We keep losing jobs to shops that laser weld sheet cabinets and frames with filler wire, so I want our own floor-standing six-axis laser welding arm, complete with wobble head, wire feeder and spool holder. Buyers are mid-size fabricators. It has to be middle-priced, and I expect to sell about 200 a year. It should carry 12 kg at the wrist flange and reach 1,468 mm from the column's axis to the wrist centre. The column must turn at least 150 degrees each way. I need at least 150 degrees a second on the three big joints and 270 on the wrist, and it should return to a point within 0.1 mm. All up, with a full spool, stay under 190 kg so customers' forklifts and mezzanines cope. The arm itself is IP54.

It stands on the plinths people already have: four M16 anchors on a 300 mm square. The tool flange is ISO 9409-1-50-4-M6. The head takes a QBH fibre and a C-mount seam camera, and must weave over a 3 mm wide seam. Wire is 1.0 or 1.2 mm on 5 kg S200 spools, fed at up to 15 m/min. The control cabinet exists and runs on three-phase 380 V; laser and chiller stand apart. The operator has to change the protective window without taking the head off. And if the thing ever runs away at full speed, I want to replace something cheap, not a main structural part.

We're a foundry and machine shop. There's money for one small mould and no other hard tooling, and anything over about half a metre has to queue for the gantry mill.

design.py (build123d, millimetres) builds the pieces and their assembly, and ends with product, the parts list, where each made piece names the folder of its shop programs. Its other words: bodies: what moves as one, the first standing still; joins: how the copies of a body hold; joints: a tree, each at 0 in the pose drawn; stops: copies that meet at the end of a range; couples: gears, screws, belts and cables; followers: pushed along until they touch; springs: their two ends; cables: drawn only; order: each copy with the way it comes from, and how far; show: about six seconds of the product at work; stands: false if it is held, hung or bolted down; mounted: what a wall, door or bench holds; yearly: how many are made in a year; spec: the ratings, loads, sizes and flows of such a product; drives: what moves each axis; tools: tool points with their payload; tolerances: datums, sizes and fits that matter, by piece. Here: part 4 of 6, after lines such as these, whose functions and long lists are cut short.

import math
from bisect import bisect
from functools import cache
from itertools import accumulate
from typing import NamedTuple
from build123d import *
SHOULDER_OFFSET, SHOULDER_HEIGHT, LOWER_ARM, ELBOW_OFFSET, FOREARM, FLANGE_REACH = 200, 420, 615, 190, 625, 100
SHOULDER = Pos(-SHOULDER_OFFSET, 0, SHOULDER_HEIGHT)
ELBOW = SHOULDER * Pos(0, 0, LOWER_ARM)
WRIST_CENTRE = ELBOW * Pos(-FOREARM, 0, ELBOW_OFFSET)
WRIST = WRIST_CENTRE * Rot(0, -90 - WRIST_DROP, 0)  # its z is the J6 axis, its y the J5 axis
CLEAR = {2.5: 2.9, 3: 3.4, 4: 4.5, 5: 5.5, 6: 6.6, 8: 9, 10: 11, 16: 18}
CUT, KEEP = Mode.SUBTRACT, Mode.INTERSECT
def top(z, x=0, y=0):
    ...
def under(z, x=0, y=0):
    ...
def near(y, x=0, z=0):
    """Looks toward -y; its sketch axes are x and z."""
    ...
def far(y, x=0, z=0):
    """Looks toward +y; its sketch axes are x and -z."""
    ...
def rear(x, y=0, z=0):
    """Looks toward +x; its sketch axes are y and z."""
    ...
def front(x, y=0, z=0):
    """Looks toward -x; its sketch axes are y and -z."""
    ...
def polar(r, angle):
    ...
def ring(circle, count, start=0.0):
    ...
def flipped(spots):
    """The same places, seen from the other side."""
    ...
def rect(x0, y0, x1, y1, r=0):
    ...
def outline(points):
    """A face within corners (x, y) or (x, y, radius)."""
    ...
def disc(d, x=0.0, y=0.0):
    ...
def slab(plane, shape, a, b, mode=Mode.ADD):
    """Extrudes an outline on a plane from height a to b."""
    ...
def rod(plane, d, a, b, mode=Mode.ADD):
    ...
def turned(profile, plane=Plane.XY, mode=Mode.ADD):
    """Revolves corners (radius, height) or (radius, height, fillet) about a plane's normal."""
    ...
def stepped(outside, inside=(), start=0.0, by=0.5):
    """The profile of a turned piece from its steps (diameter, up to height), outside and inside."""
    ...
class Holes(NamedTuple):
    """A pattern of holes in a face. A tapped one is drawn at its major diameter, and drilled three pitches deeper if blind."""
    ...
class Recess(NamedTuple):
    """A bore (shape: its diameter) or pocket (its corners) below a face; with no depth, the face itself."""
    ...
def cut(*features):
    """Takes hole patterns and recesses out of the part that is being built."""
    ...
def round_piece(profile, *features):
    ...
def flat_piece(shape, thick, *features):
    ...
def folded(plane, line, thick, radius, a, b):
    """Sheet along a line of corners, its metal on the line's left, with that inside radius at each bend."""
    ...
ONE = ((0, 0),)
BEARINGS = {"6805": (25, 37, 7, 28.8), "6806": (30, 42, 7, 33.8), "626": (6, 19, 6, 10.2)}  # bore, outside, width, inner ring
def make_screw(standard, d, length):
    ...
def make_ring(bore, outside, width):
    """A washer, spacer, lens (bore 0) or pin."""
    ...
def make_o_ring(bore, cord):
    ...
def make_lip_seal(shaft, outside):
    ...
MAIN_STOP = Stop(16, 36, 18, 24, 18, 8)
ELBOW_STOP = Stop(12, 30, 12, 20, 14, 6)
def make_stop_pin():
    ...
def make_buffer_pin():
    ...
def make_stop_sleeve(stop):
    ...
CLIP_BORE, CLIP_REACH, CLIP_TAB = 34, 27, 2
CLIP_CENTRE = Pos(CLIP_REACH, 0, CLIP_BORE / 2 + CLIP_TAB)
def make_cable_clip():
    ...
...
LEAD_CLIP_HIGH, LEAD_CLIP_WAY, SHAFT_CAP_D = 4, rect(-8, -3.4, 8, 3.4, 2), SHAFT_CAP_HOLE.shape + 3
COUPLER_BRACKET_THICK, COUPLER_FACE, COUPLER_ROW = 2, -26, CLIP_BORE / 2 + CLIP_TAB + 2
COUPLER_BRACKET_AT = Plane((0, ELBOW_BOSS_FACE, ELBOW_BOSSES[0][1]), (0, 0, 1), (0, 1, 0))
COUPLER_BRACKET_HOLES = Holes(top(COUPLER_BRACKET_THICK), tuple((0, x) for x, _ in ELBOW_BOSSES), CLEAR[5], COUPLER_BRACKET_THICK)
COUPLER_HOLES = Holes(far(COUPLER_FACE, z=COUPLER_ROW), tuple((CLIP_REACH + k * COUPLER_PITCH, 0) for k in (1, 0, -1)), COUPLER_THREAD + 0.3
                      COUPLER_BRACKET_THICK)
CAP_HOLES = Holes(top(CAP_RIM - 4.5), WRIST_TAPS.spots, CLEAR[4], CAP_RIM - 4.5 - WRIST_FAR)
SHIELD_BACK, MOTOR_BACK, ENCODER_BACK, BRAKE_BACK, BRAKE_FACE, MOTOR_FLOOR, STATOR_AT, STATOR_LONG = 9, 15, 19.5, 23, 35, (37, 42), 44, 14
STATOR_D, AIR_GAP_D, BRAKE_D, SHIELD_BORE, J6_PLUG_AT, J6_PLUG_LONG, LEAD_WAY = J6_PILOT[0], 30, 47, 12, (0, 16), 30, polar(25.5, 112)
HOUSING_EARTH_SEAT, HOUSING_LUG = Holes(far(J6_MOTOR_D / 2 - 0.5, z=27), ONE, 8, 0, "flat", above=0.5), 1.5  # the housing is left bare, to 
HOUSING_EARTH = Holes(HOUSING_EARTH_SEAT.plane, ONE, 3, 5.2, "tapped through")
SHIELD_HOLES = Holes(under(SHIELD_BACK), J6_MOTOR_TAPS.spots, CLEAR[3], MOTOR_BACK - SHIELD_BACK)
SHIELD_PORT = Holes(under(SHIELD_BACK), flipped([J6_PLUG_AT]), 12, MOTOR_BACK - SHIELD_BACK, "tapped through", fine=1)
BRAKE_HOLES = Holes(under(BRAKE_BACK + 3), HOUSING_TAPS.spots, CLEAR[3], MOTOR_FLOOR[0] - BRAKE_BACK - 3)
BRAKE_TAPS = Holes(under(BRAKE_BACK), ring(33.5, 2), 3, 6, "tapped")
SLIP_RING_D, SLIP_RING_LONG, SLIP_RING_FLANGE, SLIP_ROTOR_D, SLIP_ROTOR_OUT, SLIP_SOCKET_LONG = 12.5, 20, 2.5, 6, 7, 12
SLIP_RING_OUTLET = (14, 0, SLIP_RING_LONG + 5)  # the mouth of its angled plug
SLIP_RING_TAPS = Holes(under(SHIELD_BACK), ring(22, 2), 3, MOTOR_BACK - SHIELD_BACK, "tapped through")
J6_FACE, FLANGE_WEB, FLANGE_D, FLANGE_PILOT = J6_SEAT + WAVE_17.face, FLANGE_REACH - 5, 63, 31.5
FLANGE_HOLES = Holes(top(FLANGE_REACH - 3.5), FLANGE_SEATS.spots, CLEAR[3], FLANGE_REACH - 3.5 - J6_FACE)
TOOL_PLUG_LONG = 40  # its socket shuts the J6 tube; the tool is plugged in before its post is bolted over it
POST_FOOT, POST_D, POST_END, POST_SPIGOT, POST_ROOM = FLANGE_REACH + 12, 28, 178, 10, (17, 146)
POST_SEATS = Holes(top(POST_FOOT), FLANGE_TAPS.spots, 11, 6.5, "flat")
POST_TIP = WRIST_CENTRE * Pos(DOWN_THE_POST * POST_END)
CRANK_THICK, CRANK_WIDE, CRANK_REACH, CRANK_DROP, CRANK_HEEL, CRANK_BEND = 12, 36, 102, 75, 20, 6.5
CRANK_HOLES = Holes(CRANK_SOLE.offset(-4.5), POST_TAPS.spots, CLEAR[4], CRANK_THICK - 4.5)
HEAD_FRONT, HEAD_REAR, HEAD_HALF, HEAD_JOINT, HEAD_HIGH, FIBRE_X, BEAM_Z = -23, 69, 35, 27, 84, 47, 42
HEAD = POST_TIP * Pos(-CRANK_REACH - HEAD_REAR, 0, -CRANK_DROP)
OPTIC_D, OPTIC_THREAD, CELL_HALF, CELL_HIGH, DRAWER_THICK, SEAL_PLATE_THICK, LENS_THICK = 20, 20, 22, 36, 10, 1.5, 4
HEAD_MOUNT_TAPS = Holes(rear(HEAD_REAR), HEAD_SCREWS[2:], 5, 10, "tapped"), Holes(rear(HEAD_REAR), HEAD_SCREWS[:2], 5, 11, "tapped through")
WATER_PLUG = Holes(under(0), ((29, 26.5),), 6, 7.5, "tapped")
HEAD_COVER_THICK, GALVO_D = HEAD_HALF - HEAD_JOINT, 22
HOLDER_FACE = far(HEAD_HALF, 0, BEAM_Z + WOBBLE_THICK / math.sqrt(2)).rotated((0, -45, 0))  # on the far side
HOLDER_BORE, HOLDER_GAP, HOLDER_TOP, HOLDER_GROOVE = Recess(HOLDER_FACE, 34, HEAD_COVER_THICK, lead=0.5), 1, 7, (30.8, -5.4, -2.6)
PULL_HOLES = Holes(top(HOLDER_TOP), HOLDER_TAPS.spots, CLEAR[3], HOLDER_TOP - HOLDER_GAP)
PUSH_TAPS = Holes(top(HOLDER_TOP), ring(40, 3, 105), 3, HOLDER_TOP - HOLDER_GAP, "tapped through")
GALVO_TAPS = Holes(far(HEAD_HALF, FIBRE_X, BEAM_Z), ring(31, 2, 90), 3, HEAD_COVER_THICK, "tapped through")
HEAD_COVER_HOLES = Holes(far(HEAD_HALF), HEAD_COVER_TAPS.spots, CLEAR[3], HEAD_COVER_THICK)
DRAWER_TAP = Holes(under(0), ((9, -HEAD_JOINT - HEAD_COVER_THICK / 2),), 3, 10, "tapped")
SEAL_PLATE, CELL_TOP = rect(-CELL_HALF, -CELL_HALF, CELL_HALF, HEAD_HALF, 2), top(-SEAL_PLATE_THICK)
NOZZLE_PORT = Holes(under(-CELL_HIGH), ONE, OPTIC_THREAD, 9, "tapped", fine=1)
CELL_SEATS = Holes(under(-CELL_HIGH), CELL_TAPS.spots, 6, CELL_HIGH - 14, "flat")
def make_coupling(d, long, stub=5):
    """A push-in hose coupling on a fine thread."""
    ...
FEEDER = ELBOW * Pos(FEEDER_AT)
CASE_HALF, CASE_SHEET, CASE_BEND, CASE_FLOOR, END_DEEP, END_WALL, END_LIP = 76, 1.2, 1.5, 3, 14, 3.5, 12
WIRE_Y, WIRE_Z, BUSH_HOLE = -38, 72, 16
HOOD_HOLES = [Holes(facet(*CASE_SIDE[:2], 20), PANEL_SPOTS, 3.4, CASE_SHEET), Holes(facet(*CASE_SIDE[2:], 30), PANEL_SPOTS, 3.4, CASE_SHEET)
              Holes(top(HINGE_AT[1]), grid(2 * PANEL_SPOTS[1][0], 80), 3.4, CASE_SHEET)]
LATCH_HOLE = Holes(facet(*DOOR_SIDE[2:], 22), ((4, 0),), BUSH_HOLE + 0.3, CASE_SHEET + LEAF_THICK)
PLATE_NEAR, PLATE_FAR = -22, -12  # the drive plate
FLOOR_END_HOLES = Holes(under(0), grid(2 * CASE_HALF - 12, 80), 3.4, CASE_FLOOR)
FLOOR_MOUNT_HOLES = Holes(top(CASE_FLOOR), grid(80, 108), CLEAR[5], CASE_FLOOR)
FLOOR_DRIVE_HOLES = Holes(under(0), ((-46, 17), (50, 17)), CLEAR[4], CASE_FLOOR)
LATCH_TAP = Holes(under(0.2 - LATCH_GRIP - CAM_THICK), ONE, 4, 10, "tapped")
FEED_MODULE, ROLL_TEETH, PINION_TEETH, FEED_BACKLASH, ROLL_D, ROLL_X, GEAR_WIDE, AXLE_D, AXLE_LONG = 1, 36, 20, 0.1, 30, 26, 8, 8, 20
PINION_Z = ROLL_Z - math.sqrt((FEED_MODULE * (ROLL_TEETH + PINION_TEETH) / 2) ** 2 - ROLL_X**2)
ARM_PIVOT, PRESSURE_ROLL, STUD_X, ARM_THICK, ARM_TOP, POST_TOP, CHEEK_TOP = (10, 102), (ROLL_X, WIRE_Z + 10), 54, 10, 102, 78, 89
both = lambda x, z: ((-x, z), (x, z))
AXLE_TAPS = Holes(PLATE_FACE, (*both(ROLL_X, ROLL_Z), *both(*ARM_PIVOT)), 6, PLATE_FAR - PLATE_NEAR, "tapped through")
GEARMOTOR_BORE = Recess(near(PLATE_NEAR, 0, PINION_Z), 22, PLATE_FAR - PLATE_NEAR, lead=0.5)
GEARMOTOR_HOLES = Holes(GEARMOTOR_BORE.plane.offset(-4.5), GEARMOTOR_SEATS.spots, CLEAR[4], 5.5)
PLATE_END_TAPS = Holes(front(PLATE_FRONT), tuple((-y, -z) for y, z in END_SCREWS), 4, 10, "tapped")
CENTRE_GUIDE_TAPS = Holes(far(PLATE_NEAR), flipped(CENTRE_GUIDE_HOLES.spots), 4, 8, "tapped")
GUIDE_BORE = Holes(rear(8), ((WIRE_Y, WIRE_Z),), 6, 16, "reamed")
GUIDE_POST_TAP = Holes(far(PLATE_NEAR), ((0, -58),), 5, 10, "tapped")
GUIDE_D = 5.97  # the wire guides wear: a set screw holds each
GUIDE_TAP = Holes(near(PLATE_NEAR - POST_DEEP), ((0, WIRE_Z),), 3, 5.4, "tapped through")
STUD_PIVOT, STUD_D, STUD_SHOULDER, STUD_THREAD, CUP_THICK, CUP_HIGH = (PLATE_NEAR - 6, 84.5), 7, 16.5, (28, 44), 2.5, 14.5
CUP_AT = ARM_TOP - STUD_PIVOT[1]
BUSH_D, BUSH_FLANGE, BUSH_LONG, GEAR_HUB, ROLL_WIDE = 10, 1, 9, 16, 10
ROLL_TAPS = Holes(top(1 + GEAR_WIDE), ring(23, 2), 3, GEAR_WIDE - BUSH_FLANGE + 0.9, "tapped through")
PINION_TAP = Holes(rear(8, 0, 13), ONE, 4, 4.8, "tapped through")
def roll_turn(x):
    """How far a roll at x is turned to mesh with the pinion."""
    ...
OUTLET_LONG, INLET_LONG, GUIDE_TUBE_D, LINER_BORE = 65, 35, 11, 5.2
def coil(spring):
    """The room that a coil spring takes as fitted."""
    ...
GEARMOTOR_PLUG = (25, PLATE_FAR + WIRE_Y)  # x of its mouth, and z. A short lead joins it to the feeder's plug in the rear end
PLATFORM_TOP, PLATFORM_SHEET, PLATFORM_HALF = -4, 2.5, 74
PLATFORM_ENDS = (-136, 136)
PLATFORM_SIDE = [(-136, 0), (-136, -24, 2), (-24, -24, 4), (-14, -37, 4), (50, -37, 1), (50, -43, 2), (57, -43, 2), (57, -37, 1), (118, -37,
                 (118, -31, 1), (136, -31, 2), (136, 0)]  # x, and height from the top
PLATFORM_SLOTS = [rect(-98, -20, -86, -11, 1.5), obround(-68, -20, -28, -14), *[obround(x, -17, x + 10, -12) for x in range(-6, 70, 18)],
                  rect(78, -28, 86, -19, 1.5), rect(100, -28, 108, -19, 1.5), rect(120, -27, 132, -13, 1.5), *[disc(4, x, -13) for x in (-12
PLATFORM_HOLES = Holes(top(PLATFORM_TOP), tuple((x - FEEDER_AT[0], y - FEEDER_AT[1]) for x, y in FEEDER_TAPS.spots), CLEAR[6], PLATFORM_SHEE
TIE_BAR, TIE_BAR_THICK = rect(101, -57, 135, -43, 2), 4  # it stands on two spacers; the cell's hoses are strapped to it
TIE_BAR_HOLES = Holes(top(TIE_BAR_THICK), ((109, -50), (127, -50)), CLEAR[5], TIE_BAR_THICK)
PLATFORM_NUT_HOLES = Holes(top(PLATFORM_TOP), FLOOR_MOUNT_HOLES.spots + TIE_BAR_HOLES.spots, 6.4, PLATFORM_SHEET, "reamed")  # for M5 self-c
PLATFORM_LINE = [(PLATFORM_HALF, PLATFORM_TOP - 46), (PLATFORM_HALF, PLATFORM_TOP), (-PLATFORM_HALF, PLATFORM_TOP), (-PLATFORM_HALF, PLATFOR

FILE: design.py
def make_feeder_platform():
    with BuildPart() as platform:
        folded(rear(0), PLATFORM_LINE, PLATFORM_SHEET, PLATFORM_SHEET, *PLATFORM_ENDS)
        slab(near(0, z=PLATFORM_TOP), PLATFORM_SIDE, -80, 80, KEEP)
        for slot in PLATFORM_SLOTS:
            slab(near(0, z=PLATFORM_TOP), slot, -80, 80, CUT)
        cut(PLATFORM_HOLES, PLATFORM_NUT_HOLES)
    return platform.part


def make_tie_bar():
    return flat_piece(TIE_BAR, TIE_BAR_THICK, TIE_BAR_HOLES)


SPOOL_AT = (55, -200, 325)  # the guard swings clear of the base's stop lug
SPOOL = Location(near(SPOOL_AT[1], SPOOL_AT[0], SPOOL_AT[2]))
# The hub takes a spool S200 of EN ISO 544, with its drive hole, behind a cover disc
SPOOL_D, SPOOL_CORE, SPOOL_BORE, SPOOL_FROM, SPOOL_TO, DRIVE_HOLE, COIL_D = 200, 105, 51, 33, 88, (10, 44.5), 180
SPOOL_COVER_D, HUB_END = 230, 90
BRACKET_THICK, SPIDER_THICK, GUARD_R, GUARD_THICK, GUARD_TO, GUARD_ARC = 5, 5, 135, 2, 94, (90, 338)
SPIDER_FACE = BRACKET_THICK + SPIDER_THICK
BRACKET_LINE = [(SPOOL_AT[1] - BRACKET_THICK, SPOOL_AT[2] + 34), (SPOOL_AT[1] - BRACKET_THICK, BRACKET_PAD), (-96, BRACKET_PAD)]
BRACKET_ENDS = (-4, 86)
SPIDER_PIN = (-34, 16)  # the screw that keeps the spider from turning
BRACKET_FOOT_HOLES = Holes(top(BRACKET_PAD + BRACKET_THICK), BRACKET_TAPS.spots, CLEAR[8], BRACKET_THICK)
BRACKET_HOLES = [Holes(far(SPOOL_AT[1], SPOOL_AT[0], SPOOL_AT[2]), flipped([spot]), CLEAR[d], BRACKET_THICK) for spot, d in (((0, 0), 8), (SPIDER_PIN, 6))]
SPOKES, SPOKE_WIDE, SPIDER_HUB = range(68, 360, 66), 26, 104
GUIDE_FOOT, GUIDE_LEAN, GUIDE_SCREWS = (74, 14), 30, ((0, 16), (0, 44))  # its eye looks along the wire as it leaves the coil
GUIDE = Pos(GUIDE_FOOT) * Rot(0, 0, -GUIDE_LEAN)
GUIDE_THICK, GUIDE_HIGH, GUIDE_REACH, GUIDE_WIDE, GUIDE_EYE_AT = 5, 164, 88, 44, 64
GUIDE_LINE = [(0, BRACKET_THICK - GUIDE_THICK), (GUIDE_HIGH, BRACKET_THICK - GUIDE_THICK), (GUIDE_HIGH, GUIDE_REACH)]
GUIDE_HOLES = Holes(under(BRACKET_THICK - GUIDE_THICK), flipped(GUIDE_SCREWS), CLEAR[6], GUIDE_THICK)
GUIDE_EYE = Holes(far(GUIDE_HIGH), ((0, -GUIDE_EYE_AT),), 8, GUIDE_THICK, "tapped through", fine=1)
SPIDER_EAR, EAR_SCREWS = [(20, -20), (96, 0, 10), (122, 48, 10), (84, 72, 10), (20, 44)], tuple(tuple((GUIDE * Pos(spot)).position)[:2]
        for spot in GUIDE_SCREWS)
SPIDER_HOLES = [Holes(top(SPIDER_FACE), spots, CLEAR[d], SPIDER_THICK) for spots, d in ((ONE, 8), ((SPIDER_PIN,), 6), (EAR_SCREWS, 6))]
SPINDLE_D, SPINDLE_SHOULDER, SPINDLE_END, NUT_THICK, BRAKE_SPRING_AT = 20, HUB_END - 8, HUB_END + 10, 12, HUB_END - 14
SPINDLE = [(0, SPIDER_FACE), (19.5, SPIDER_FACE), (20, SPIDER_FACE + 0.5), (20, SPIDER_FACE + 3), (SPINDLE_D / 2, SPIDER_FACE + 3),
           (SPINDLE_D / 2, SPINDLE_SHOULDER - 0.5), (SPINDLE_D / 2 - 0.5, SPINDLE_SHOULDER), (4.8, SPINDLE_SHOULDER), (4.8, SPINDLE_SHOULDER + 4),
           (6, SPINDLE_SHOULDER + 4), (6, SPINDLE_END - 1.2), (4.8, SPINDLE_END), (0, SPINDLE_END)]
SPINDLE_TAP = Holes(under(SPIDER_FACE), ONE, 8, 16, "tapped")
HUB_D, HUB_FLOOR, TAB_WIDE, TAB_TO = 50, BRAKE_SPRING_AT - 1, 6, 7.5  # the tab washer keeps the hub from turning the nut
SPOOL_HUB = stepped([(44, SPOOL_FROM - 8), (104, SPOOL_FROM), (HUB_D, HUB_END)], [(SPINDLE_D + 0.2, HUB_FLOOR), (37, HUB_END)], SPIDER_FACE + 5)
DRIVE_PIN = Holes(top(SPOOL_FROM), ((DRIVE_HOLE[1], 0),), 5, 8, "tapped through")  # a screw's head stands in the spool's drive hole
TAB_SLOT = Recess(rear(SPINDLE_D / 2, 0, HUB_FLOOR), rect(-TAB_WIDE / 2 - 0.2, -8, TAB_WIDE / 2 + 0.2, 10.5, 2.5), SPINDLE_D / 2 - TAB_TO + 0.3)
BRAKE_SPRING = {"wire": 2.5, "outer": 29, "active_coils": 2.5, "free_length": 24, "fitted_length": HUB_END + 0.5 - BRAKE_SPRING_AT}
STAR = [(*polar(32.5 if k % 2 == 0 else 22.5, 30 * k), 5.5 if k % 2 == 0 else 8) for k in range(12)]
STAR_DISH = Recess(top(NUT_THICK), 32, 2)
STAR_BOSS = BRAKE_SPRING_AT + BRAKE_SPRING["fitted_length"] - SPINDLE_SHOULDER  # it is drawn tight on the spindle's shoulder, which sets the brake
STAR_TAP = Holes(top(NUT_THICK - 2), ONE, 12, NUT_THICK - 2 + STAR_BOSS, "tapped through")


def make_spool_bracket():
    with BuildPart() as bracket:
        folded(rear(0), BRACKET_LINE, BRACKET_THICK, BRACKET_THICK, *BRACKET_ENDS)
        cut(BRACKET_FOOT_HOLES, *BRACKET_HOLES)
    return bracket.part


def make_spool_spider():
    with BuildPart() as spider:
        rod(top(0), SPIDER_HUB, BRACKET_THICK, SPIDER_FACE)
        for angle in SPOKES:
            slab(top(0).rotated((0, 0, angle)), rect(0, -SPOKE_WIDE / 2, GUARD_R, SPOKE_WIDE / 2), BRACKET_THICK, SPIDER_FACE)
        slab(top(0), SPIDER_EAR, BRACKET_THICK, SPIDER_FACE)
        rod(top(0), 2 * (GUARD_R - GUARD_THICK), 0, SPIDER_FACE, KEEP)
        cut(*SPIDER_HOLES)
    return spider.part


def make_spool_guard():
    band = Rot(0, 0, GUARD_ARC[0]) * (Plane.XZ * outline(rect(GUARD_R - GUARD_THICK, BRACKET_THICK - 1, GUARD_R, GUARD_TO)))
    with BuildPart() as guard:
        revolve(band, Axis.Z, GUARD_ARC[1] - GUARD_ARC[0])
    return guard.part


def make_guide_arm():
    with BuildPart() as arm:
        folded(rear(0), GUIDE_LINE, GUIDE_THICK, GUIDE_THICK, -GUIDE_WIDE / 2, GUIDE_WIDE / 2)
        slab(far(0), rect(-GUIDE_WIDE / 2, -GUIDE_REACH, GUIDE_WIDE / 2, 10, 6), 0, GUIDE_HIGH, KEEP)
        cut(GUIDE_HOLES, GUIDE_EYE)
    return arm.part


def make_spindle():
    return round_piece(SPINDLE, SPINDLE_TAP, TAB_SLOT)


def make_spool_hub():
    return round_piece(SPOOL_HUB, DRIVE_PIN)


def make_tab_washer():
    with BuildPart() as washer:
        turned(rect(SPINDLE_D / 2 + 0.1, 0, 18, 1))
        slab(top(0), rect(TAB_TO, -TAB_WIDE / 2, SPINDLE_D / 2 + 1, TAB_WIDE / 2), 0, 1)
    return washer.part


def make_brake_spring():
    return coil(BRAKE_SPRING)


def make_star_nut():
    with BuildPart() as nut:
        slab(top(0), STAR, 0, NUT_THICK)
        rod(top(0), SPINDLE_D, -STAR_BOSS, 0)
        cut(STAR_DISH, STAR_TAP)
    return nut.part


def make_spool():
    drive_hole = Holes(under(SPOOL_FROM), DRIVE_PIN.spots, DRIVE_HOLE[0], 12)
    return round_piece(stepped([(SPOOL_D, SPOOL_FROM + 4), (SPOOL_CORE, SPOOL_TO - 4), (SPOOL_D, SPOOL_TO)], [(SPOOL_BORE, SPOOL_TO)], SPOOL_FROM), drive_hole)


def make_spool_cover():
    return flat_piece(disc(SPOOL_COVER_D), HUB_END - SPOOL_TO, Recess(top(HUB_END - SPOOL_TO), HUB_D + 0.4, HUB_END - SPOOL_TO))


def make_wire_coil():
    return round_piece(stepped([(COIL_D, SPOOL_TO - 4)], [(SPOOL_CORE, SPOOL_TO - 4)], SPOOL_FROM + 4))


# ================================================================ where the units stand
ENTRY, BOX = Location(rear(BOX_FACE)), Pos(BOX_FACE + ENTRY_THICK, 0, 0)
PLATE = BOX * Location(BOX_MOUTH)
BOARD = PLATE * Location(under(PLATE_THICK - STANDOFF, BOARD_AT))
J1_UNIT, J1_MOTOR = Location(top(PEDESTAL_TOP)), Location(under(J1_MOTOR_FACE)) * Rot(0, 0, -90)
J2_UNIT, J2_MOTOR = SHOULDER * Location(far(J2_SEAT)), SHOULDER * Location(far(J2_MOTOR_FACE))
J3_UNIT, J3_MOTOR = ELBOW * Location(far(J3_SEAT)), ELBOW * Location(far(J3_MOTOR_FACE)) * Rot(0, 0, 180)
J4_UNIT, J4_MOTOR = ELBOW * Location(rear(J4_SEAT, 0, ELBOW_OFFSET)), ELBOW * Location(rear(GEAR_CASE_FRONT, J4_MOTOR_Y, ELBOW_OFFSET))
J4_ROTOR, J4_COVER = J4_MOTOR * Rot(0, 0, 90), ELBOW * Location(BARREL_TAIL.plane)
J5_UNIT, J5_MOTOR = WRIST_CENTRE * Location(far(J5_SEAT)), WRIST_CENTRE * Location(near(RIM, *J5_MOTOR_AT))
J6_UNIT, J6_INPUT, CAP = WRIST * Pos(0, 0, J6_SEAT), WRIST * Rot(0, 0, 90), WRIST * Location(far(0))
TUBE_CAP_AT, GUARD, COUPLER_BRACKET_PLACE = J4_COVER * Pos(0, 0, J4_COVER_BOSS[1]), WRIST_CENTRE * Location(SIDE) * Rot(0, 0, -90), ELBOW * Location(COUPLER_BRACKET_AT)
ELBOW_COUPLERS, FOREARM_COUPLERS = [COUPLER_BRACKET_PLACE * p for p in COUPLER_HOLES.places()], [GUARD * p for p in SHELF_HOLES.places()]
LEAD_CLIPS, J6_PLUG = [GUARD * place * Rot(0, 0, BELT_LINE) for place in LEAD_CLIP_HOLES.places()], WRIST * SHIELD_PORT.places()[0]
SLIP_RING, TURNED_OVER = WRIST * Location(SLIP_RING_TAPS.plane), Rot(180, 0, 0)
J5_BELT_AT = J5_PLATE_THICK + 1
FLANGE_OUT = Pos(0, 0, PULLEY_LONG + 1) * Rot(180, 0, 0)  # a belt runs between the inner flange of one pulley and the outer flange of the other
PULLEYS = [(J4_ROTOR * Pos(0, 0, J4_SEAT + J4_PULLEY_AT - GEAR_CASE_FRONT) * FLANGE_OUT, MOTOR_PULLEY),
           (J5_MOTOR * Pos(0, 0, J5_BELT_AT) * FLANGE_OUT, MOTOR_PULLEY),
           (J4_UNIT * Pos(0, 0, J4_PULLEY_AT), INPUT_PULLEY), (WRIST_CENTRE * Location(near(RIM - J5_BELT_AT)), INPUT_PULLEY)]
HUB_COVERS = [SHOULDER * Location(hub.cover_taps.plane) for hub in (J2_HUB, J3_HUB)]
STOPS, BUFFERS = [*STOP_BORE.places(), *J2_STOP_BORES.places()], [ELBOW * place for place in J3_BUFFER_BORES.places()]
CLIPS = [Pos(*flipped(BASE_CLIP_TAP.spots)[0], FLOOR_TOP + LINER_THICK) * Rot(0, 0, BASE_CLIP_ANGLE), DECK_CLIP_TAP.places()[0] * Rot(0, 0, 90),
         ELBOW * ELBOW_BOSS_TAPS.places(COUPLER_BRACKET_THICK)[0] * Rot(0, 0, -90)]
COLLIMATOR_AT, NOZZLE = HEAD * Pos(FIBRE_X, 0, HEAD_HIGH), HEAD * Location(NOZZLE_PORT.plane)
GALVO, HOLDER, DRAWER_AT, CAMERA_AT = *[HEAD * Location(plane) for plane in (GALVO_TAPS.plane, HOLDER_FACE, CELL_TOP)], HEAD * Pos(0, 0, HEAD_HIGH)
GEARMOTOR, PINION = FEEDER * Location(near(PLATE_FAR, 0, PINION_Z)), FEEDER * Location(GEARMOTOR_BORE.plane)
AXLES = [FEEDER * place for place in AXLE_TAPS.places()]
PRESSURE_ROLLS = [FEEDER * Location(near(WIRE_Y + 3, *spot)) for spot in both(*PRESSURE_ROLL)]
GUIDE_POSTS = [FEEDER * Pos(x, 0, 0) for x in (-STUD_X, STUD_X)]
STUDS = [post * Pos(0, *STUD_PIVOT) for post in GUIDE_POSTS]
FEED_GEARS = [axle * Rot(0, 0, roll_turn(x)) for axle, x in zip(AXLES, (-ROLL_X, ROLL_X))]
LATCH, SPRING_AT = FEEDER * LATCH_HOLE.places()[0], CUP_AT + CUP_THICK
FEEDER_FRONT, FEEDER_REAR = [lambda y, x, side=side: FEEDER * Location(side(x, y, WIRE_Z)) for side in (lambda x, *at: front(-x, *at), rear)]
END_FACE, OUTLET, INLET = CASE_HALF + END_DEEP, FEEDER_FRONT(WIRE_Y, STUD_X + 8), FEEDER_REAR(WIRE_Y, STUD_X + 8)
FEEDER_PLUG, STAR_NUT = FEEDER_REAR(-WIRE_Y, END_FACE), SPOOL * Pos(0, 0, BRAKE_SPRING_AT + BRAKE_SPRING["fitted_length"])
LINERS = [SPOOL * GUIDE * GUIDE_EYE.places()[0], OUTLET * Pos(0, 0, OUTLET_LONG), INLET * Pos(0, 0, INLET_LONG)]
J5_TUBE, J5_BEARING = WRIST * Location(near(J5_FACE + TUBE_SEAT)), J5_UNIT * Location(under(-NECK_OUT[WAVE_20]))
EARTHS, LUG_THICK, WASHER = [BASE_EARTH.places()[0], SHOULDER * ARM_EARTH.places()[0]], 1.5, 2
DRAIN_ENDS = [holes.places(-holes.depth)[0] * Rot(180, 0, 0) for holes in (J1_DRAIN, DRAIN_OUTLET)]


class Screws(NamedTuple):
    standard: str
    d: float
    length: float
    places: list


def at(frame, holes, lift=0.0):
    return [frame * place for place in holes.places(lift)]


def cap(d, length, places):
    return Screws("ISO4762", d, length, places)


def button(d, length, places):
    return Screws("ISO7380", d, length, places)


def grub(d, length, places):
    return Screws("ISO4026", d, length, places)


def taper(d, places):
    return Screws("DIN906", d, d, places)


def pulley_screws(place, pulley):
    return [spot for tap in pulley.taps for spot in at(place, tap, pulley.screw_tip + pulley.screw_long - pulley.r)]

def gear_screw(motor, unit, length):
    return cap(SHAFT_THREAD[unit.motor].d, length, at(motor, SHAFT_THREAD[unit.motor], GEAR_SCREW_SEAT + GEAR_SEAL))


# Cap screws are class 12.9. Screws and studs are set with medium thread lock, but not the earth screws, those of drawer and feed rolls, or those in plastic and boards.
# Plugs are set with thread sealant.
SCREWS = {
    "Box screw": cap(6, 20, at(BOX, BOX_HOLES)),
    "Plate screw": button(4, 10, at(PLATE, PLATE_HOLES)),
    "Connector screw": cap(4, 8, at(PLATE, CONNECTOR_TAPS, CONNECTOR_FLANGE)),
    "Board screw": button(3, 6, at(BOARD, BOARD_SCREW_HOLES)),
    "J1 case screw": cap(8, 35, at(J1_UNIT, BIG_CYCLOID.case_holes)),
    "J1 drain plug": taper(8, DRAIN_OUTLET.places(0.5)),
    "Earth screw": cap(5, 10, [place * Pos(0, 0, LUG_THICK) for place in EARTHS]),
    "J1 output screw": cap(10, 35, J1_OUTPUT_HOLES.places()),
    "J1 motor screw": cap(8, 35, at(J1_MOTOR, BIG_MOTOR.holes)),
    "J1 gear screw": gear_screw(J1_MOTOR, BIG_CYCLOID, 25),
    "J2 case screw": cap(8, 35, at(J2_UNIT, BIG_CYCLOID.case_holes)),
    "J2 grease plug": taper(8, J2_GREASE.places()),
    "J2 output screw": cap(10, 35, at(SHOULDER, J2_HUB.seats, BIG_CYCLOID.washer[1])),
    "J2 motor screw": cap(8, 20, at(J2_MOTOR, BIG_MOTOR.holes)),
    "J2 gear screw": gear_screw(J2_MOTOR, BIG_CYCLOID, 25),
    "J3 case screw": cap(6, 30, at(J3_UNIT, SMALL_CYCLOID.case_holes)),
    "J3 grease plug": taper(8, at(ELBOW, J3_GREASE)),
    "J3 output screw": cap(8, 30, at(SHOULDER, J3_HUB.seats, SMALL_CYCLOID.washer[1])),
    "J3 motor screw": cap(5, 20, at(J3_MOTOR, MID_MOTOR.holes)),
    "J3 gear screw": gear_screw(J3_MOTOR, SMALL_CYCLOID, 25),
    "Hub drain plug": taper(8, [SHOULDER * hub.drain.places(-hub.drain.depth)[0] * Rot(180, 0, 0) for hub in (J2_HUB, J3_HUB)]),
    "Hub cover screw": button(4, 10, [place for hub in (J2_HUB, J3_HUB) for place in at(SHOULDER, hub.cover_taps, HUB_COVER_THICK)]),
    "Clip screw": cap(5, 12, [place * Pos(0, 0, CLIP_TAB) for place in CLIPS]),
    "Coupler bracket screw": cap(5, 12, at(COUPLER_BRACKET_PLACE, COUPLER_BRACKET_HOLES)[1:]),
    "J4 spline screw": cap(4, 20, at(ELBOW, J4_SPLINE_HOLES)),
    "J4 flange screw": cap(4, 35, at(J4_UNIT, WAVE_25.flange_holes)),
    "J4 motor screw": cap(4, 14, at(ELBOW, J4_MOTOR_HOLES, WASHER)),
    "J4 cover screw": cap(4, 12, at(J4_COVER, J4_COVER_HOLES)),
    "J4 lid screw": button(3, 8, at(J4_COVER, J4_LID_TAPS, J4_LID_THICK)),
    "Tube cap screw": cap(4, 10, at(TUBE_CAP_AT, TUBE_CAP_HOLES)),
    "Access plug": grub(8, 8, at(ELBOW, PULLEY_ACCESS)),
    "J4 motor pulley screw": grub(4, MOTOR_PULLEY.screw_long, pulley_screws(*PULLEYS[0])),
    "J5 motor pulley screw": grub(4, MOTOR_PULLEY.screw_long, pulley_screws(*PULLEYS[1])),
    "J4 input pulley screw": grub(4, INPUT_PULLEY.screw_long, pulley_screws(*PULLEYS[2])),
    "J5 input pulley screw": grub(4, INPUT_PULLEY.screw_long, pulley_screws(*PULLEYS[3])),
    "J5 flange screw": cap(4, 30, at(J5_UNIT, WAVE_20.flange_holes)),
    "J5 spline screw": cap(4, 16, at(WRIST, WRIST_HOLES)),
    "J5 motor screw": button(4, 10, at(J5_MOTOR, SMALL_MOTOR.holes, J5_PLATE_THICK)),
    "J5 plate screw": button(5, 12, at(WRIST_CENTRE, J5_PLATE_TAPS, J5_PLATE_THICK)),
    "Belt guard screw": button(4, 30, at(GUARD, BELT_GUARD_HOLES)),
    "Vent plug": grub(8, 6, at(WRIST_CENTRE, CORE_VENTS)),
    "Forearm cover screw": cap(4, 20, at(WRIST_CENTRE, COVER_HOLES)),
    "Wrist cap screw": cap(4, 16, at(CAP, CAP_HOLES)),
    "Shield screw": cap(3, 55, at(WRIST, SHIELD_HOLES)),
    "J6 earth screw": cap(3, 6, at(WRIST, HOUSING_EARTH, HOUSING_LUG)),
    "Slip ring screw": cap(3, 8, at(WRIST, SLIP_RING_TAPS, SLIP_RING_FLANGE)),
    "Brake screw": cap(3, 16, at(WRIST, BRAKE_HOLES)),
    "Encoder screw": button(3, 8, at(WRIST, BRAKE_TAPS, BRAKE_BACK - ENCODER_BACK)),
    "J6 flange screw": cap(3, 25, at(J6_UNIT, WAVE_17.flange_holes)),
    "J6 spline screw": cap(3, 12, at(WRIST, FLANGE_HOLES)),
    "Post screw": cap(6, 12, at(WRIST, POST_SEATS, -POST_SEATS.depth)),
    "Crank screw": cap(4, 16, at(POST_TIP, CRANK_HOLES)),
    "Head screw": cap(5, 20, [place for taps in HEAD_MOUNT_TAPS for place in at(HEAD, taps, CRANK_THICK)]),
    "Head cover screw": cap(3, 16, at(HEAD, HEAD_COVER_HOLES)),
    "Galvanometer screw": cap(3, 10, at(HEAD, GALVO_TAPS, 3)),
    "Mirror pull screw": cap(3, 14, at(HOLDER, PULL_HOLES)),
    "Mirror push screw": grub(3, 8, at(HOLDER, PUSH_TAPS, 8 - HOLDER_TOP)),
    "Window housing screw": cap(3, 20, at(HEAD, CELL_SEATS, -CELL_SEATS.depth)),
    "Drawer screw": cap(3, 20, at(HEAD, DRAWER_TAP, SEAL_PLATE_THICK + DRAWER_THICK - 0.1)),
    "Water plug": taper(6, at(HEAD, WATER_PLUG)),
    "Platform screw with thread lock": button(6, 12, at(FEEDER, PLATFORM_HOLES)),
    "Tie bar screw": cap(5, 14, at(FEEDER, TIE_BAR_HOLES)),
    "Feeder screw": cap(5, 12, at(FEEDER, FLOOR_MOUNT_HOLES)),
    "Drive foot screw with thread lock": button(4, 10, at(FEEDER, FLOOR_DRIVE_HOLES)),
    "Drive end screw": button(4, 12, at(FEEDER, PLATE_END_TAPS, END_WALL)),
    "Floor screw": Screws("TAPPING", 2.9, 13, at(FEEDER, FLOOR_END_HOLES)),
    "Hood screw": Screws("TAPPING", 2.9, 9.5, [place for holes in HOOD_HOLES for place in at(FEEDER, holes)]),
    "Latch screw": button(4, 8, at(LATCH, LATCH_TAP, 0.2)),
    "Gearmotor screw": cap(4, 12, at(FEEDER, GEARMOTOR_HOLES)),
    "Pinion screw": grub(4, 5, at(PINION, PINION_TAP, 0.5)),
    "Guide screw": grub(3, 5, [place for post in GUIDE_POSTS for place in at(post, GUIDE_TAP, (GUIDE_D - GUIDE_BORE.d) / 2)]),
    "Guide post screw": cap(5, 16, [place for post in GUIDE_POSTS for place in at(post, GUIDE_POST_TAP, PLATE_FAR - PLATE_NEAR)]),
    "Pressure roll screw": button(6, 16, [place * Pos(0, 0, BEARINGS["626"][2]) for place in PRESSURE_ROLLS]),
    "Centre guide screw": cap(4, 16, at(FEEDER, CENTRE_GUIDE_TAPS, PLATE_FAR - PLATE_NEAR)),
    "Feed roll screw": button(3, 16, [place for gear in FEED_GEARS for place in at(gear, ROLL_TAPS, ROLL_WIDE)]),
    "Bracket screw with thread lock": cap(8, 20, BRACKET_FOOT_HOLES.places()),
    "Spindle screw with thread lock": cap(8, 20, BRACKET_HOLES[0].places()),
    "Spider screw": button(6, 20, at(SPOOL, SPIDER_HOLES[1])),
    "Guide arm screw": button(6, 20, at(SPOOL, SPIDER_HOLES[2])),
    "Drive pin": cap(DRIVE_PIN.d, DRIVE_PIN.depth, at(SPOOL, DRIVE_PIN)),
}


def screwed(name):
    standard, d, length, places = SCREWS[name]
    return [place * make_screw(standard, d, length) for place in places]


def seal_on(unit):
    return Pos(0, 0, -unit.pilot_long / 2)


def gear_seal(place, motor):
    d = SHAFT_THREAD[motor].d
    return place * SHAFT_THREAD[motor].places(GEAR_SCREW_SEAT)[0] * make_ring(d + 0.1, d + 4, GEAR_SEAL)


# ---------------------------------------------------------------- harness
UP, DOWN, FAR, NEAR, REAR, FRONT = [0, 0, 1], [0, 0, -1], [0, 1, 0], [0, -1, 0], [1, 0, 0], [-1, 0, 0]


def run(body, frame, *stations):
    """Stations (point, direction) on a body, in the product's frame."""
    return [(body, (frame * Pos(point)).position, ((frame * Pos(way)).position - frame.position).normalized()) for point, way in stations]


def through(body, frame, *heights):
    """Straight along a frame's z, from one height to the next."""
    return run(body, frame, *[((0, 0, z), UP if heights[-1] > heights[0] else DOWN) for z in heights])


def lane(route, r, angle):
    """A cable's place in the bundle, carried along the route without twist."""
    found, before, off = [], route[0][2], Plane(route[0][1], z_dir=route[0][2]).from_local_coords(polar(r, angle)) - route[0][1]
    for body, point, way in route:
        off, before = off - (before + way) * (off.dot(way) / (1 + before.dot(way))), way
        found.append((body, point + off, way))
    return found


def round_pedestal(angle, z, turn=1, r=128):
    return (*polar(r, angle), z), (*polar(turn, angle + 90), 0)


def round_barrel(x, angle, r=82):
    y, z = polar(r, angle)
    return (x, y, ELBOW_OFFSET + z), (0, *polar(1, angle + 90))


def plug_of(body, frame, plug):
    return run(body, frame, ((0, plug[1], plug[0]), NEAR))


def cable(d, *routes, finish="black rubber"):
    return {"d": d, "finish": finish, "through": [[body, [*point], [*way]] for route in routes for body, point, way in route]}


WORLD, LOOP_BEND, LOOP_TOP, CLIP_EYES = Pos(), 165, 169, [(place * CLIP_CENTRE).position for place in CLIPS]
SEAL_LIP, SEAL_SQUEEZE, PLUG_SEAL_LONG = 2.5, 1.8, 10
ENTRY_SEAL, GUARD_SEAL = ENTRY * Pos(*ENTRY_AT), Location(GUARD_TUBE_SEAT.plane) * Pos(0, 0, -70)
J4_SEAL, J5_CASE = TUBE_CAP_AT * Pos(0, 0, TUBE_CAP_LONG - PLUG_SEAL_LONG), J5_MOTOR * Rot(0, 0, -90)
POWER_IN, SIGNAL_IN = [run("base", PLATE, ((x, 0, PLATE_THICK - 16), DOWN)) for x in CONNECTORS[::-1]]
TO_WELL = through("base", ENTRY_SEAL, ENTRY_THICK + SEAL_LIP, -SEAL_LIP)
TO_DECK = [*TO_WELL,
           *run("base", WORLD, ((131, 28, 80), (-0.2, 0.95, -0.25)), (CLIP_EYES[0], round_pedestal(BASE_CLIP_ANGLE, 0)[1]),
                *[round_pedestal(a, CLIP_EYES[0].Z) for a in (75, 120, LOOP_BEND)], ((*polar(128, LOOP_BEND + 23), (CLIP_EYES[0].Z + LOOP_TOP) / 2), UP)),
           *run("turret", WORLD, *[round_pedestal(a, LOOP_TOP, -1) for a in (LOOP_BEND, 120, 72)]),
           *through("turret", GUARD_SEAL, 0, PLUG_SEAL_LONG, 68)]
TO_SHOULDER = [*run("turret", WORLD, ((46, 120, 316), (-1, 0.7, 0)), (CLIP_EYES[1], FRONT), ((-85, 205, 315), (-0.1, 1, 0.3)),
                    ((-130, 300, 390), (-0.8, 0, 0.6))),
               *run("lower arm", SHOULDER, ((0, 185, 0), NEAR)), *through("lower arm", HUB_COVERS[0], HUB_COVER_THICK + SEAL_LIP, -SEAL_LIP)]
TO_ELBOW = [*TO_SHOULDER, *run("lower arm", SHOULDER, ((0, 108, 45), UP), ((0, 111, J2_LUG[1]), UP), ((0, 97, 250), (0, -0.1, 1)),
                              ((0, 75, 480), UP), ((0, 73, LOWER_ARM - 40), UP)),
            *through("lower arm", HUB_COVERS[1], -SEAL_LIP, HUB_COVER_THICK + SEAL_LIP), *run("elbow", ELBOW, ((-18, 160, 48), (-0.45, 0, 0.9)))]
TO_CLIP = [*run("elbow", ELBOW, ((-62, 168, 135), (-0.65, 0.05, 0.75)), ((-142, 171, 180), (-1, 0, 0.1)), ((-176, 137, 185), NEAR)),
           *run("elbow", WORLD, (CLIP_EYES[2], REAR))]
INNER_LANES, OUTER_LANES = [(3.7, 120 * k) for k in range(3)], [(11.2, 360 * k / 7) for k in range(7)]
EARTH_LANES, EARTH_SLEEVE = [(14.3, 360 * k / 7) for k in (2.5, 4.5)], "#7fae1b plastic"
SLACK_X, SLACK_ENDS, SLACK_R, SLACK_FOOT, SLACK_PITCH, SLACK_TURNS = 348, (-20, -84), 28, 10, 6.5, 2


def trunk(start, place, *legs):
    return lane(sum(legs, start), *place)


def coupled(body, place):
    return through(body, place, -COUPLER_STUB - COUPLER_BEHIND, COUPLER_LONG)


def slack_coil(k):
    """Loose turns in the forearm's tail, over which J4's twist spreads. The three cables lie one above the other."""
    lap = [(0, 90), (0, 180), (1, 180), (1, 270), (1, 360), (0, 360)]  # which end of the coil, and the angle round it
    found = []
    for step, (end, angle) in enumerate(lap * SLACK_TURNS + lap[:1]):
        x, y = polar(SLACK_R, angle)
        z = SLACK_FOOT + SLACK_PITCH * (2 - k + 3 * step / len(lap))
        found.append(((SLACK_X + x, SLACK_ENDS[end] + y, z), (*polar(1, angle + 90), 0.06)))
    return run("forearm", WRIST_CENTRE, *found)


def to_forearm(start, k):
    """One of the forearm's three cables: through its coupler at the elbow, and on through the J4 tube into its slack."""
    y, z = polar(INNER_LANES[0][0], (90, 210, 330)[k])
    rise = (1 - k) * COUPLER_PITCH / 2
    return [*trunk(start, INNER_LANES[k], TO_DECK, TO_ELBOW, TO_CLIP), *coupled("elbow", ELBOW_COUPLERS[k]),
            *run("elbow", ELBOW, ((58 + y, 52, ELBOW_OFFSET + rise), (0, -1, -rise / 50))),
            *run("elbow", ELBOW, *[((BARREL_BACK + J4_COVER_BOSS[1] + TUBE_CAP_LONG - x, -y, ELBOW_OFFSET + z), FRONT) for x in (0, PLUG_SEAL_LONG)]),
            *run("forearm", WRIST_CENTRE, ((ROOT_BACK - 18, -y, z), FRONT), ((ROOT_FRONT, 2 - y / 2, 1 + SLACK_PITCH * (2 - k)), (-1, 0.2, 0.35))),
            *slack_coil(k)]


def to_wrist(k):
    """The J6 motor's cable (0) or the head's (1): through its coupler in the forearm, over the belt guard and into the J5 tube."""
    z, dz = SHELF_COUPLERS[1] + (0.5 - k) * COUPLER_PITCH, (1 - 2 * k) * LEAD_APART
    over = RIM - BELT_GUARD_AT - BELT_GUARD_THICK - LEAD_CLIP_HIGH
    return [*coupled("forearm", FOREARM_COUPLERS[k]),
            *run("forearm", WRIST_CENTRE, ((SHELF_COUPLERS[0] - 20, over - 1, z), FRONT), ((J5_MOTOR_AT[0], over, J5_MOTOR_AT[1] + (1 - 2 * k) * (SHAFT_CAP_D / 2 + 4)), (-1, 0, -0.15))),
            *[station for clip in LEAD_CLIPS[::-1] for station in run("forearm", clip, ((-dz, 0, LEAD_CLIP_HIGH), NEAR))],
            *run("forearm", WRIST_CENTRE, ((19, -125, dz + 2), (-1, 0, -0.2)), ((0, -106, dz), FAR)),
            *run("wrist", WRIST_CENTRE, ((0, J5_FACE + WRIST_WALL, dz), FAR))]


PAST_J1_MOTOR = lambda dz: run("turret", WORLD, ((96, 56, 316 + dz), (0.1, -1, 0)), ((84, -35, 318 + dz), (-0.4, -1, 0)), ((35, -62, 318 + dz), FRONT),
                               ((-18, -61, 318 + dz), FRONT), ((-45, -79, 318 + dz), (-0.45, -0.9, 0)))
J6_PINS = [run("wrist", WRIST, ((J6_PLUG_AT[0] + x, J6_PLUG_AT[1] + y, MOTOR_BACK), (-0.6, 0.5, 0.6))) for x, y in ring(6, 3, 120)]

# Supply, all from the control cabinet, which holds the stop circuit: its two channels drop the drives' contactor and the brake relays.
#   DC link 310 V, 25 A, behind a 380 / 220 V isolating transformer and a fuse: one servo stage for each motor; J1 and J2 7 A, 21 A peak; J3 4 A, 12 A peak; J4 to J6 1.5 A, 4.5 A peak
#   24 V, 8 A: one relay output for each of the six brakes, 0.3 to 0.8 A; the feed motor's H-bridge, 3 A, 6 A peak
#   5 V, 1.5 A: one RS-485 input for each of the six encoders, and a counter input for the feed motor's; 3.6 V from the battery board keeps their turns
#   +-15 V, 1.5 A: the galvanometer's driver; 12 V, 0.2 A: the seam camera
# Power connector: the nine 40 A poles take the phases of J1 and J2 (1.5 mm2) and J3 (0.75); eleven of the 10 A poles those of J4 to J6 (0.5) and the feed motor's pair.
# Signal connector: the brakes, all encoders, the head's cable, the battery lead.
# Earth: a lead each to the base, the lower arm and the J6 motor's housing; the other links through the earth cores and bare seats of their motors.
# The cables part at the elbow, the feeder, in the forearm, at the slip ring and at the tool flange. They are threaded with crimped contacts, which are then latched into their plugs.
# All that cross J2 or a later joint, the lower arm's earth lead too, are torsion cable for +-360 degrees a metre, laid straight at mid-range.
# Free loops between clip and hub seal take the twist of J2 and J3. Nothing grips them over the 1 m from the J4 seal to their next plugs,
# nor over the 0.6 m from the forearm's couplers round their loops in the wrist: J4 and J5 twist them about 200 degrees a metre, and J6 not at all.
# J3 to J6 and the feeder have one hybrid cable each, which forks in the box; it is drawn to the power connector only
# The bundle is laced in a greased spring-wire sleeve, which keeps the J1 loop upright and packs it tight in each clip; the sleeve is left off
CABLES = [
    cable(8, trunk(POWER_IN, OUTER_LANES[0], TO_DECK), run("turret", WORLD, ((112, 58, 322), (0.5, -0.85, 0.15)), ((130, 14, 368), (0, -0.4, 0.9))),
          plug_of("turret", J1_MOTOR, BIG_MOTOR.plug)),
    cable(5, trunk(SIGNAL_IN, OUTER_LANES[1], TO_DECK), run("turret", WORLD, ((82, 62, 326), (0, -0.9, 0.3)), ((84, 34, 372), (0, -0.1, 1)),
                                                            ((86, 22, 428), (0, -0.5, 0.85))), plug_of("turret", J1_MOTOR, ENCODER_PLUG)),
    cable(8, trunk(POWER_IN, OUTER_LANES[2], TO_DECK), PAST_J1_MOTOR(-3), run("turret", WORLD, ((-165, -152, 292), FRONT)),
          plug_of("turret", J2_MOTOR, BIG_MOTOR.plug)),
    cable(5, trunk(SIGNAL_IN, OUTER_LANES[3], TO_DECK), PAST_J1_MOTOR(5), run("turret", WORLD, ((-165, -198, 322), (-1, -0.4, 0))),
          plug_of("turret", J2_MOTOR, ENCODER_PLUG)),
    cable(6.5, trunk(POWER_IN, OUTER_LANES[4], TO_DECK, TO_ELBOW),
          run("elbow", ELBOW, ((-56, 110, 82), NEAR), ((-55, 10, 68), NEAR), ((-54, -70, 67), NEAR), ((-24, -108, 76), (1, -0.3, 0))),
          plug_of("elbow", J3_MOTOR, MID_MOTOR.plug)),
    cable(6, trunk(POWER_IN, OUTER_LANES[5], TO_DECK, TO_ELBOW, TO_CLIP),
          run("elbow", ELBOW, *[round_barrel(-101, a) for a in (40, 90, 125)], ((-105, -67, 248), (0, -1, -0.15))), plug_of("elbow", J4_MOTOR, SMALL_MOTOR.plug)),
    cable(6, trunk(POWER_IN, OUTER_LANES[6], TO_DECK, TO_ELBOW, TO_CLIP), run("elbow", ELBOW, ((-30, 128, 222), (0.9, 0, 0.4))),
          run("elbow", FEEDER, ((100, 118, -22), (0.5, -0.3, 0.8)), ((166, 66, 58), (0, -0.8, 0.6))),
          through("elbow", FEEDER_PLUG, COUPLER_LONG, 0)),
    cable(5, through("elbow", FEEDER_PLUG, -COUPLER_STUB, -COUPLER_STUB - COUPLER_BEHIND), run("elbow", GEARMOTOR, ((GEARMOTOR_PLUG[0], 0, GEARMOTOR_PLUG[1]), FRONT))),
    cable(6, to_forearm(POWER_IN, 0), run("forearm", WRIST_CENTRE, ((318, 11, 64), (-1, -0.1, -0.05))),
          plug_of("forearm", J5_CASE, SMALL_MOTOR.plug)),

    cable(6, to_forearm(POWER_IN, 1), to_wrist(0),
          run("wrist", WRIST, ((-21, 4, -8), FAR), ((-21, 50, -8), FAR), ((-10.5, 69, -24), (0.55, 0, -0.84)), ((0, 50, -40), NEAR), ((0, 35, -40), NEAR)),
          through("wrist", J6_PLUG, J6_PLUG_LONG, -SHIELD_PORT.depth)),
    cable(1.5, J6_PINS[0], run("wrist", WRIST, ((*polar(26, 115), BRAKE_BACK + 2), UP), ((*polar(24, 114), STATOR_AT), UP))),
    cable(1.5, J6_PINS[2], run("wrist", WRIST, ((*polar(25.5, 108), BRAKE_BACK), UP), ((*polar(BRAKE_D / 2, 108), BRAKE_BACK + 8), (0.15, -0.45, 0.9)))),
    cable(5, to_forearm(SIGNAL_IN, 2), to_wrist(1),
          run("wrist", WRIST, ((-30, 5, -2), FAR), ((-32, 42, -3), FAR), ((0, 73, -8), (1, 0, -0.15)), ((32, 42, -14), NEAR), ((32, 18, -16), NEAR)),
          run("wrist", SLIP_RING, (SLIP_RING_OUTLET, FRONT))),
    cable(5, through("flange", WRIST, SHIELD_BACK + SLIP_SOCKET_LONG, FLANGE_WEB, FLANGE_WEB + TOOL_PLUG_LONG, POST_END + CRANK_THICK),
          run("flange", HEAD, ((157, 22, 50), (-0.3, 0.9, 0.2)), ((128, 40, 78), (-0.85, 0.2, 0.45)), ((72, 80, 56), (-0.8, 0.3, -0.5)),
              ((FIBRE_X, HEAD_HALF + 22, BEAM_Z), NEAR))),
    cable(4, run("flange", HEAD, ((FIBRE_X, HEAD_HALF + 14, BEAM_Z + GALVO_D / 2), UP), ((15, 42, 125), (-0.4, 0, 0.9)), ((0, 19, 150), NEAR))),
    cable(3, run("base", BOARD, ((*BATTERY_OUTLET, BOARD_THICK + 6), UP)),
          run("base", PLATE, ((-18, 12, -34), REAR), ((CONNECTORS[0] - 11, 18, PLATE_THICK - 16), UP))),
    cable(4, trunk(POWER_IN, EARTH_LANES[0], TO_WELL), run("base", WORLD, ((122, -20, 108), (-0.7, 0, 0.7))),
          run("base", EARTHS[0], ((0, -6, LUG_THICK + 1), (0, 0.9, -0.4))), finish=EARTH_SLEEVE),
    cable(3.5, trunk(POWER_IN, EARTH_LANES[1], TO_DECK, TO_SHOULDER), run("lower arm", EARTHS[1], ((0, -6, LUG_THICK + 1), (0, 0.5, -0.9))), finish=EARTH_SLEEVE),
    cable(1.5, run("wrist", J6_PLUG, ((0, -7, 5), NEAR)), run("wrist", WRIST, ((0, 35, 14), UP), ((0, 31.5, 24), (0, -0.3, 0.95))), finish=EARTH_SLEEVE),
    cable(1.5, J6_PINS[1], run("wrist", WRIST, ((*polar(16, 106), ENCODER_BACK), (-0.5, 0.3, 0.8)))),
    cable(6, run("base", DRAIN_ENDS[0], ((0, 0, 14), UP)), run("base", WORLD, ((18, 38, 70), (0.35, -0.2, -0.9)), ((66, 28, 24), (0.95, 0.3, -0.1)),
                                                               ((116, 48, 25), (0.85, 0.5, 0.05))),
          run("base", DRAIN_ENDS[1], ((0, 0, 14), DOWN)), finish="white plastic"),  # J1's drain hose
    cable(1, run("elbow", FEEDER, ((STUD_X + 8 + INLET_LONG, WIRE_Y, WIRE_Z), FRONT), ((-STUD_X - 8 - OUTLET_LONG, WIRE_Y, WIRE_Z), FRONT)),
          finish="steel"),  # the filler wire; it is drawn only where it passes through the feeder
]


def harness_seal(place, steps, start):
    """A slit rubber seal with a hole for each cable that passes its lower face. It also grips them."""
    face = Plane(place * Pos(0, 0, start))
    found = [(face.to_local_coords(Vector(point)), one["d"]) for one in CABLES for _, point, _ in one["through"]]
    holes = [Holes(top(steps[-1][1]), ((p.X, p.Y),), d, steps[-1][1] - start) for p, d in found if abs(p.Z) < 0.01 and p.length < steps[0][0] / 2]
    return round_piece(stepped(steps, start=start), *holes)


def sheet_seal(place, sheet):
    return harness_seal(place, [(SEAL_HOLE + 6, 0), (SEAL_HOLE + SEAL_SQUEEZE, sheet), (SEAL_HOLE + 6, sheet + SEAL_LIP)], -SEAL_LIP)


def make_entry_seal():
    return sheet_seal(ENTRY_SEAL, ENTRY_THICK)


def make_shoulder_seal():
    return sheet_seal(HUB_COVERS[0], HUB_COVER_THICK)


def make_elbow_seal():
    return sheet_seal(HUB_COVERS[1], HUB_COVER_THICK)


def make_guard_tube_seal():
    return harness_seal(GUARD_SEAL, [(36 + 1.1, PLUG_SEAL_LONG)], 0)  # squeezed less, as its rim is thin


def make_j4_seal():
    return harness_seal(J4_SEAL, [(TUBE_CAP_BORE + SEAL_SQUEEZE, PLUG_SEAL_LONG)], 0)


if __name__ == "__main__":
    assembly = Compound(children=[
        Pos() * make_base(),  # Base-1
        Pos(0, 0, FLOOR_TOP) * make_floor_liner(),  # Floor liner-1
        ENTRY * make_entry_plate(),  # Entry plate-1
        ENTRY_SEAL * make_entry_seal(),  # Entry seal-1
        BOX * make_connector_box(),  # Connector box-1
        PLATE * make_connector_plate(),  # Connector plate-1
        PLATE * Pos(CONNECTORS[1], 0, PLATE_THICK) * make_connector(CONNECTOR_LENGTHS[1]),  # Power connector-1
        PLATE * Pos(CONNECTORS[0], 0, PLATE_THICK) * make_connector(CONNECTOR_LENGTHS[0]),  # Signal connector-1
        *[place * TURNED_OVER * make_standoff() for place in at(PLATE, STANDOFF_HOLES)],  # Standoff
        BOARD * make_battery_board(),  # Battery board-1
        *[place * make_ring(5.3, 11, LUG_THICK) for place in EARTHS],  # Earth lug
        *[place * make_coupling(8, 14) for place in DRAIN_ENDS],  # Drain coupling
        *[place * make_stop_pin() for place in STOPS],  # Stop pin
        *[place * Pos(0, 0, MAIN_STOP.bare) * make_stop_sleeve(MAIN_STOP) for place in STOPS],  # Stop sleeve
        *[place * make_buffer_pin() for place in BUFFERS],  # Buffer pin
        *[place * Pos(0, 0, ELBOW_STOP.bare) * make_stop_sleeve(ELBOW_STOP) for place in BUFFERS],  # Buffer
        *[place * make_cable_clip() for place in CLIPS],  # Cable clip
        *[unit * make_cycloid_case(BIG_CYCLOID) for unit in (J1_UNIT, J2_UNIT)],  # Main reducer case
        *[unit * make_cycloid_output(BIG_CYCLOID) for unit in (J1_UNIT, J2_UNIT)],  # Main reducer output
        *[place * make_output_dowel(BIG_CYCLOID) for unit in (J1_UNIT, J2_UNIT) for place in at(unit, BIG_CYCLOID.dowel_hole, -BIG_CYCLOID.dowel_hole.depth)],  # Main dowel
        *[unit * seal_on(BIG_CYCLOID) * make_o_ring(*BIG_CYCLOID.o_ring) for unit in (J1_UNIT, J2_UNIT)],  # Main O-ring
        *[place * make_o_ring(BIG_CYCLOID.face_ring, 3) for place in (J1_UNIT * BIG_CYCLOID.gland.seat, J2_UNIT * BIG_CYCLOID.gland.seat, J1_MOTOR * MOTOR_PLATE_GLAND.seat)],  # Main face O-ring
        *[gear_seal(motor, BIG_MOTOR) for motor in (J1_MOTOR, J2_MOTOR)],  # Main gear seal
        *[motor * make_input_gear(BIG_CYCLOID) for motor in (J1_MOTOR, J2_MOTOR)],  # Main input gear
        *[motor * Pos(0, 0, BIG_CYCLOID.seal_at) * make_lip_seal(BIG_CYCLOID.hub, BIG_CYCLOID.seal) for motor in (J1_MOTOR, J2_MOTOR)],  # Main lip seal
        *[motor * make_motor(BIG_MOTOR) for motor in (J1_MOTOR, J2_MOTOR)],  # Main motor
        *[motor * make_motor_shaft(BIG_MOTOR) for motor in (J1_MOTOR, J2_MOTOR)],  # Main motor rotor
        Pos() * make_turret(),  # Turret-1
        J1_GREASE.places()[0] * make_grease_pipe(),  # Grease pipe-1
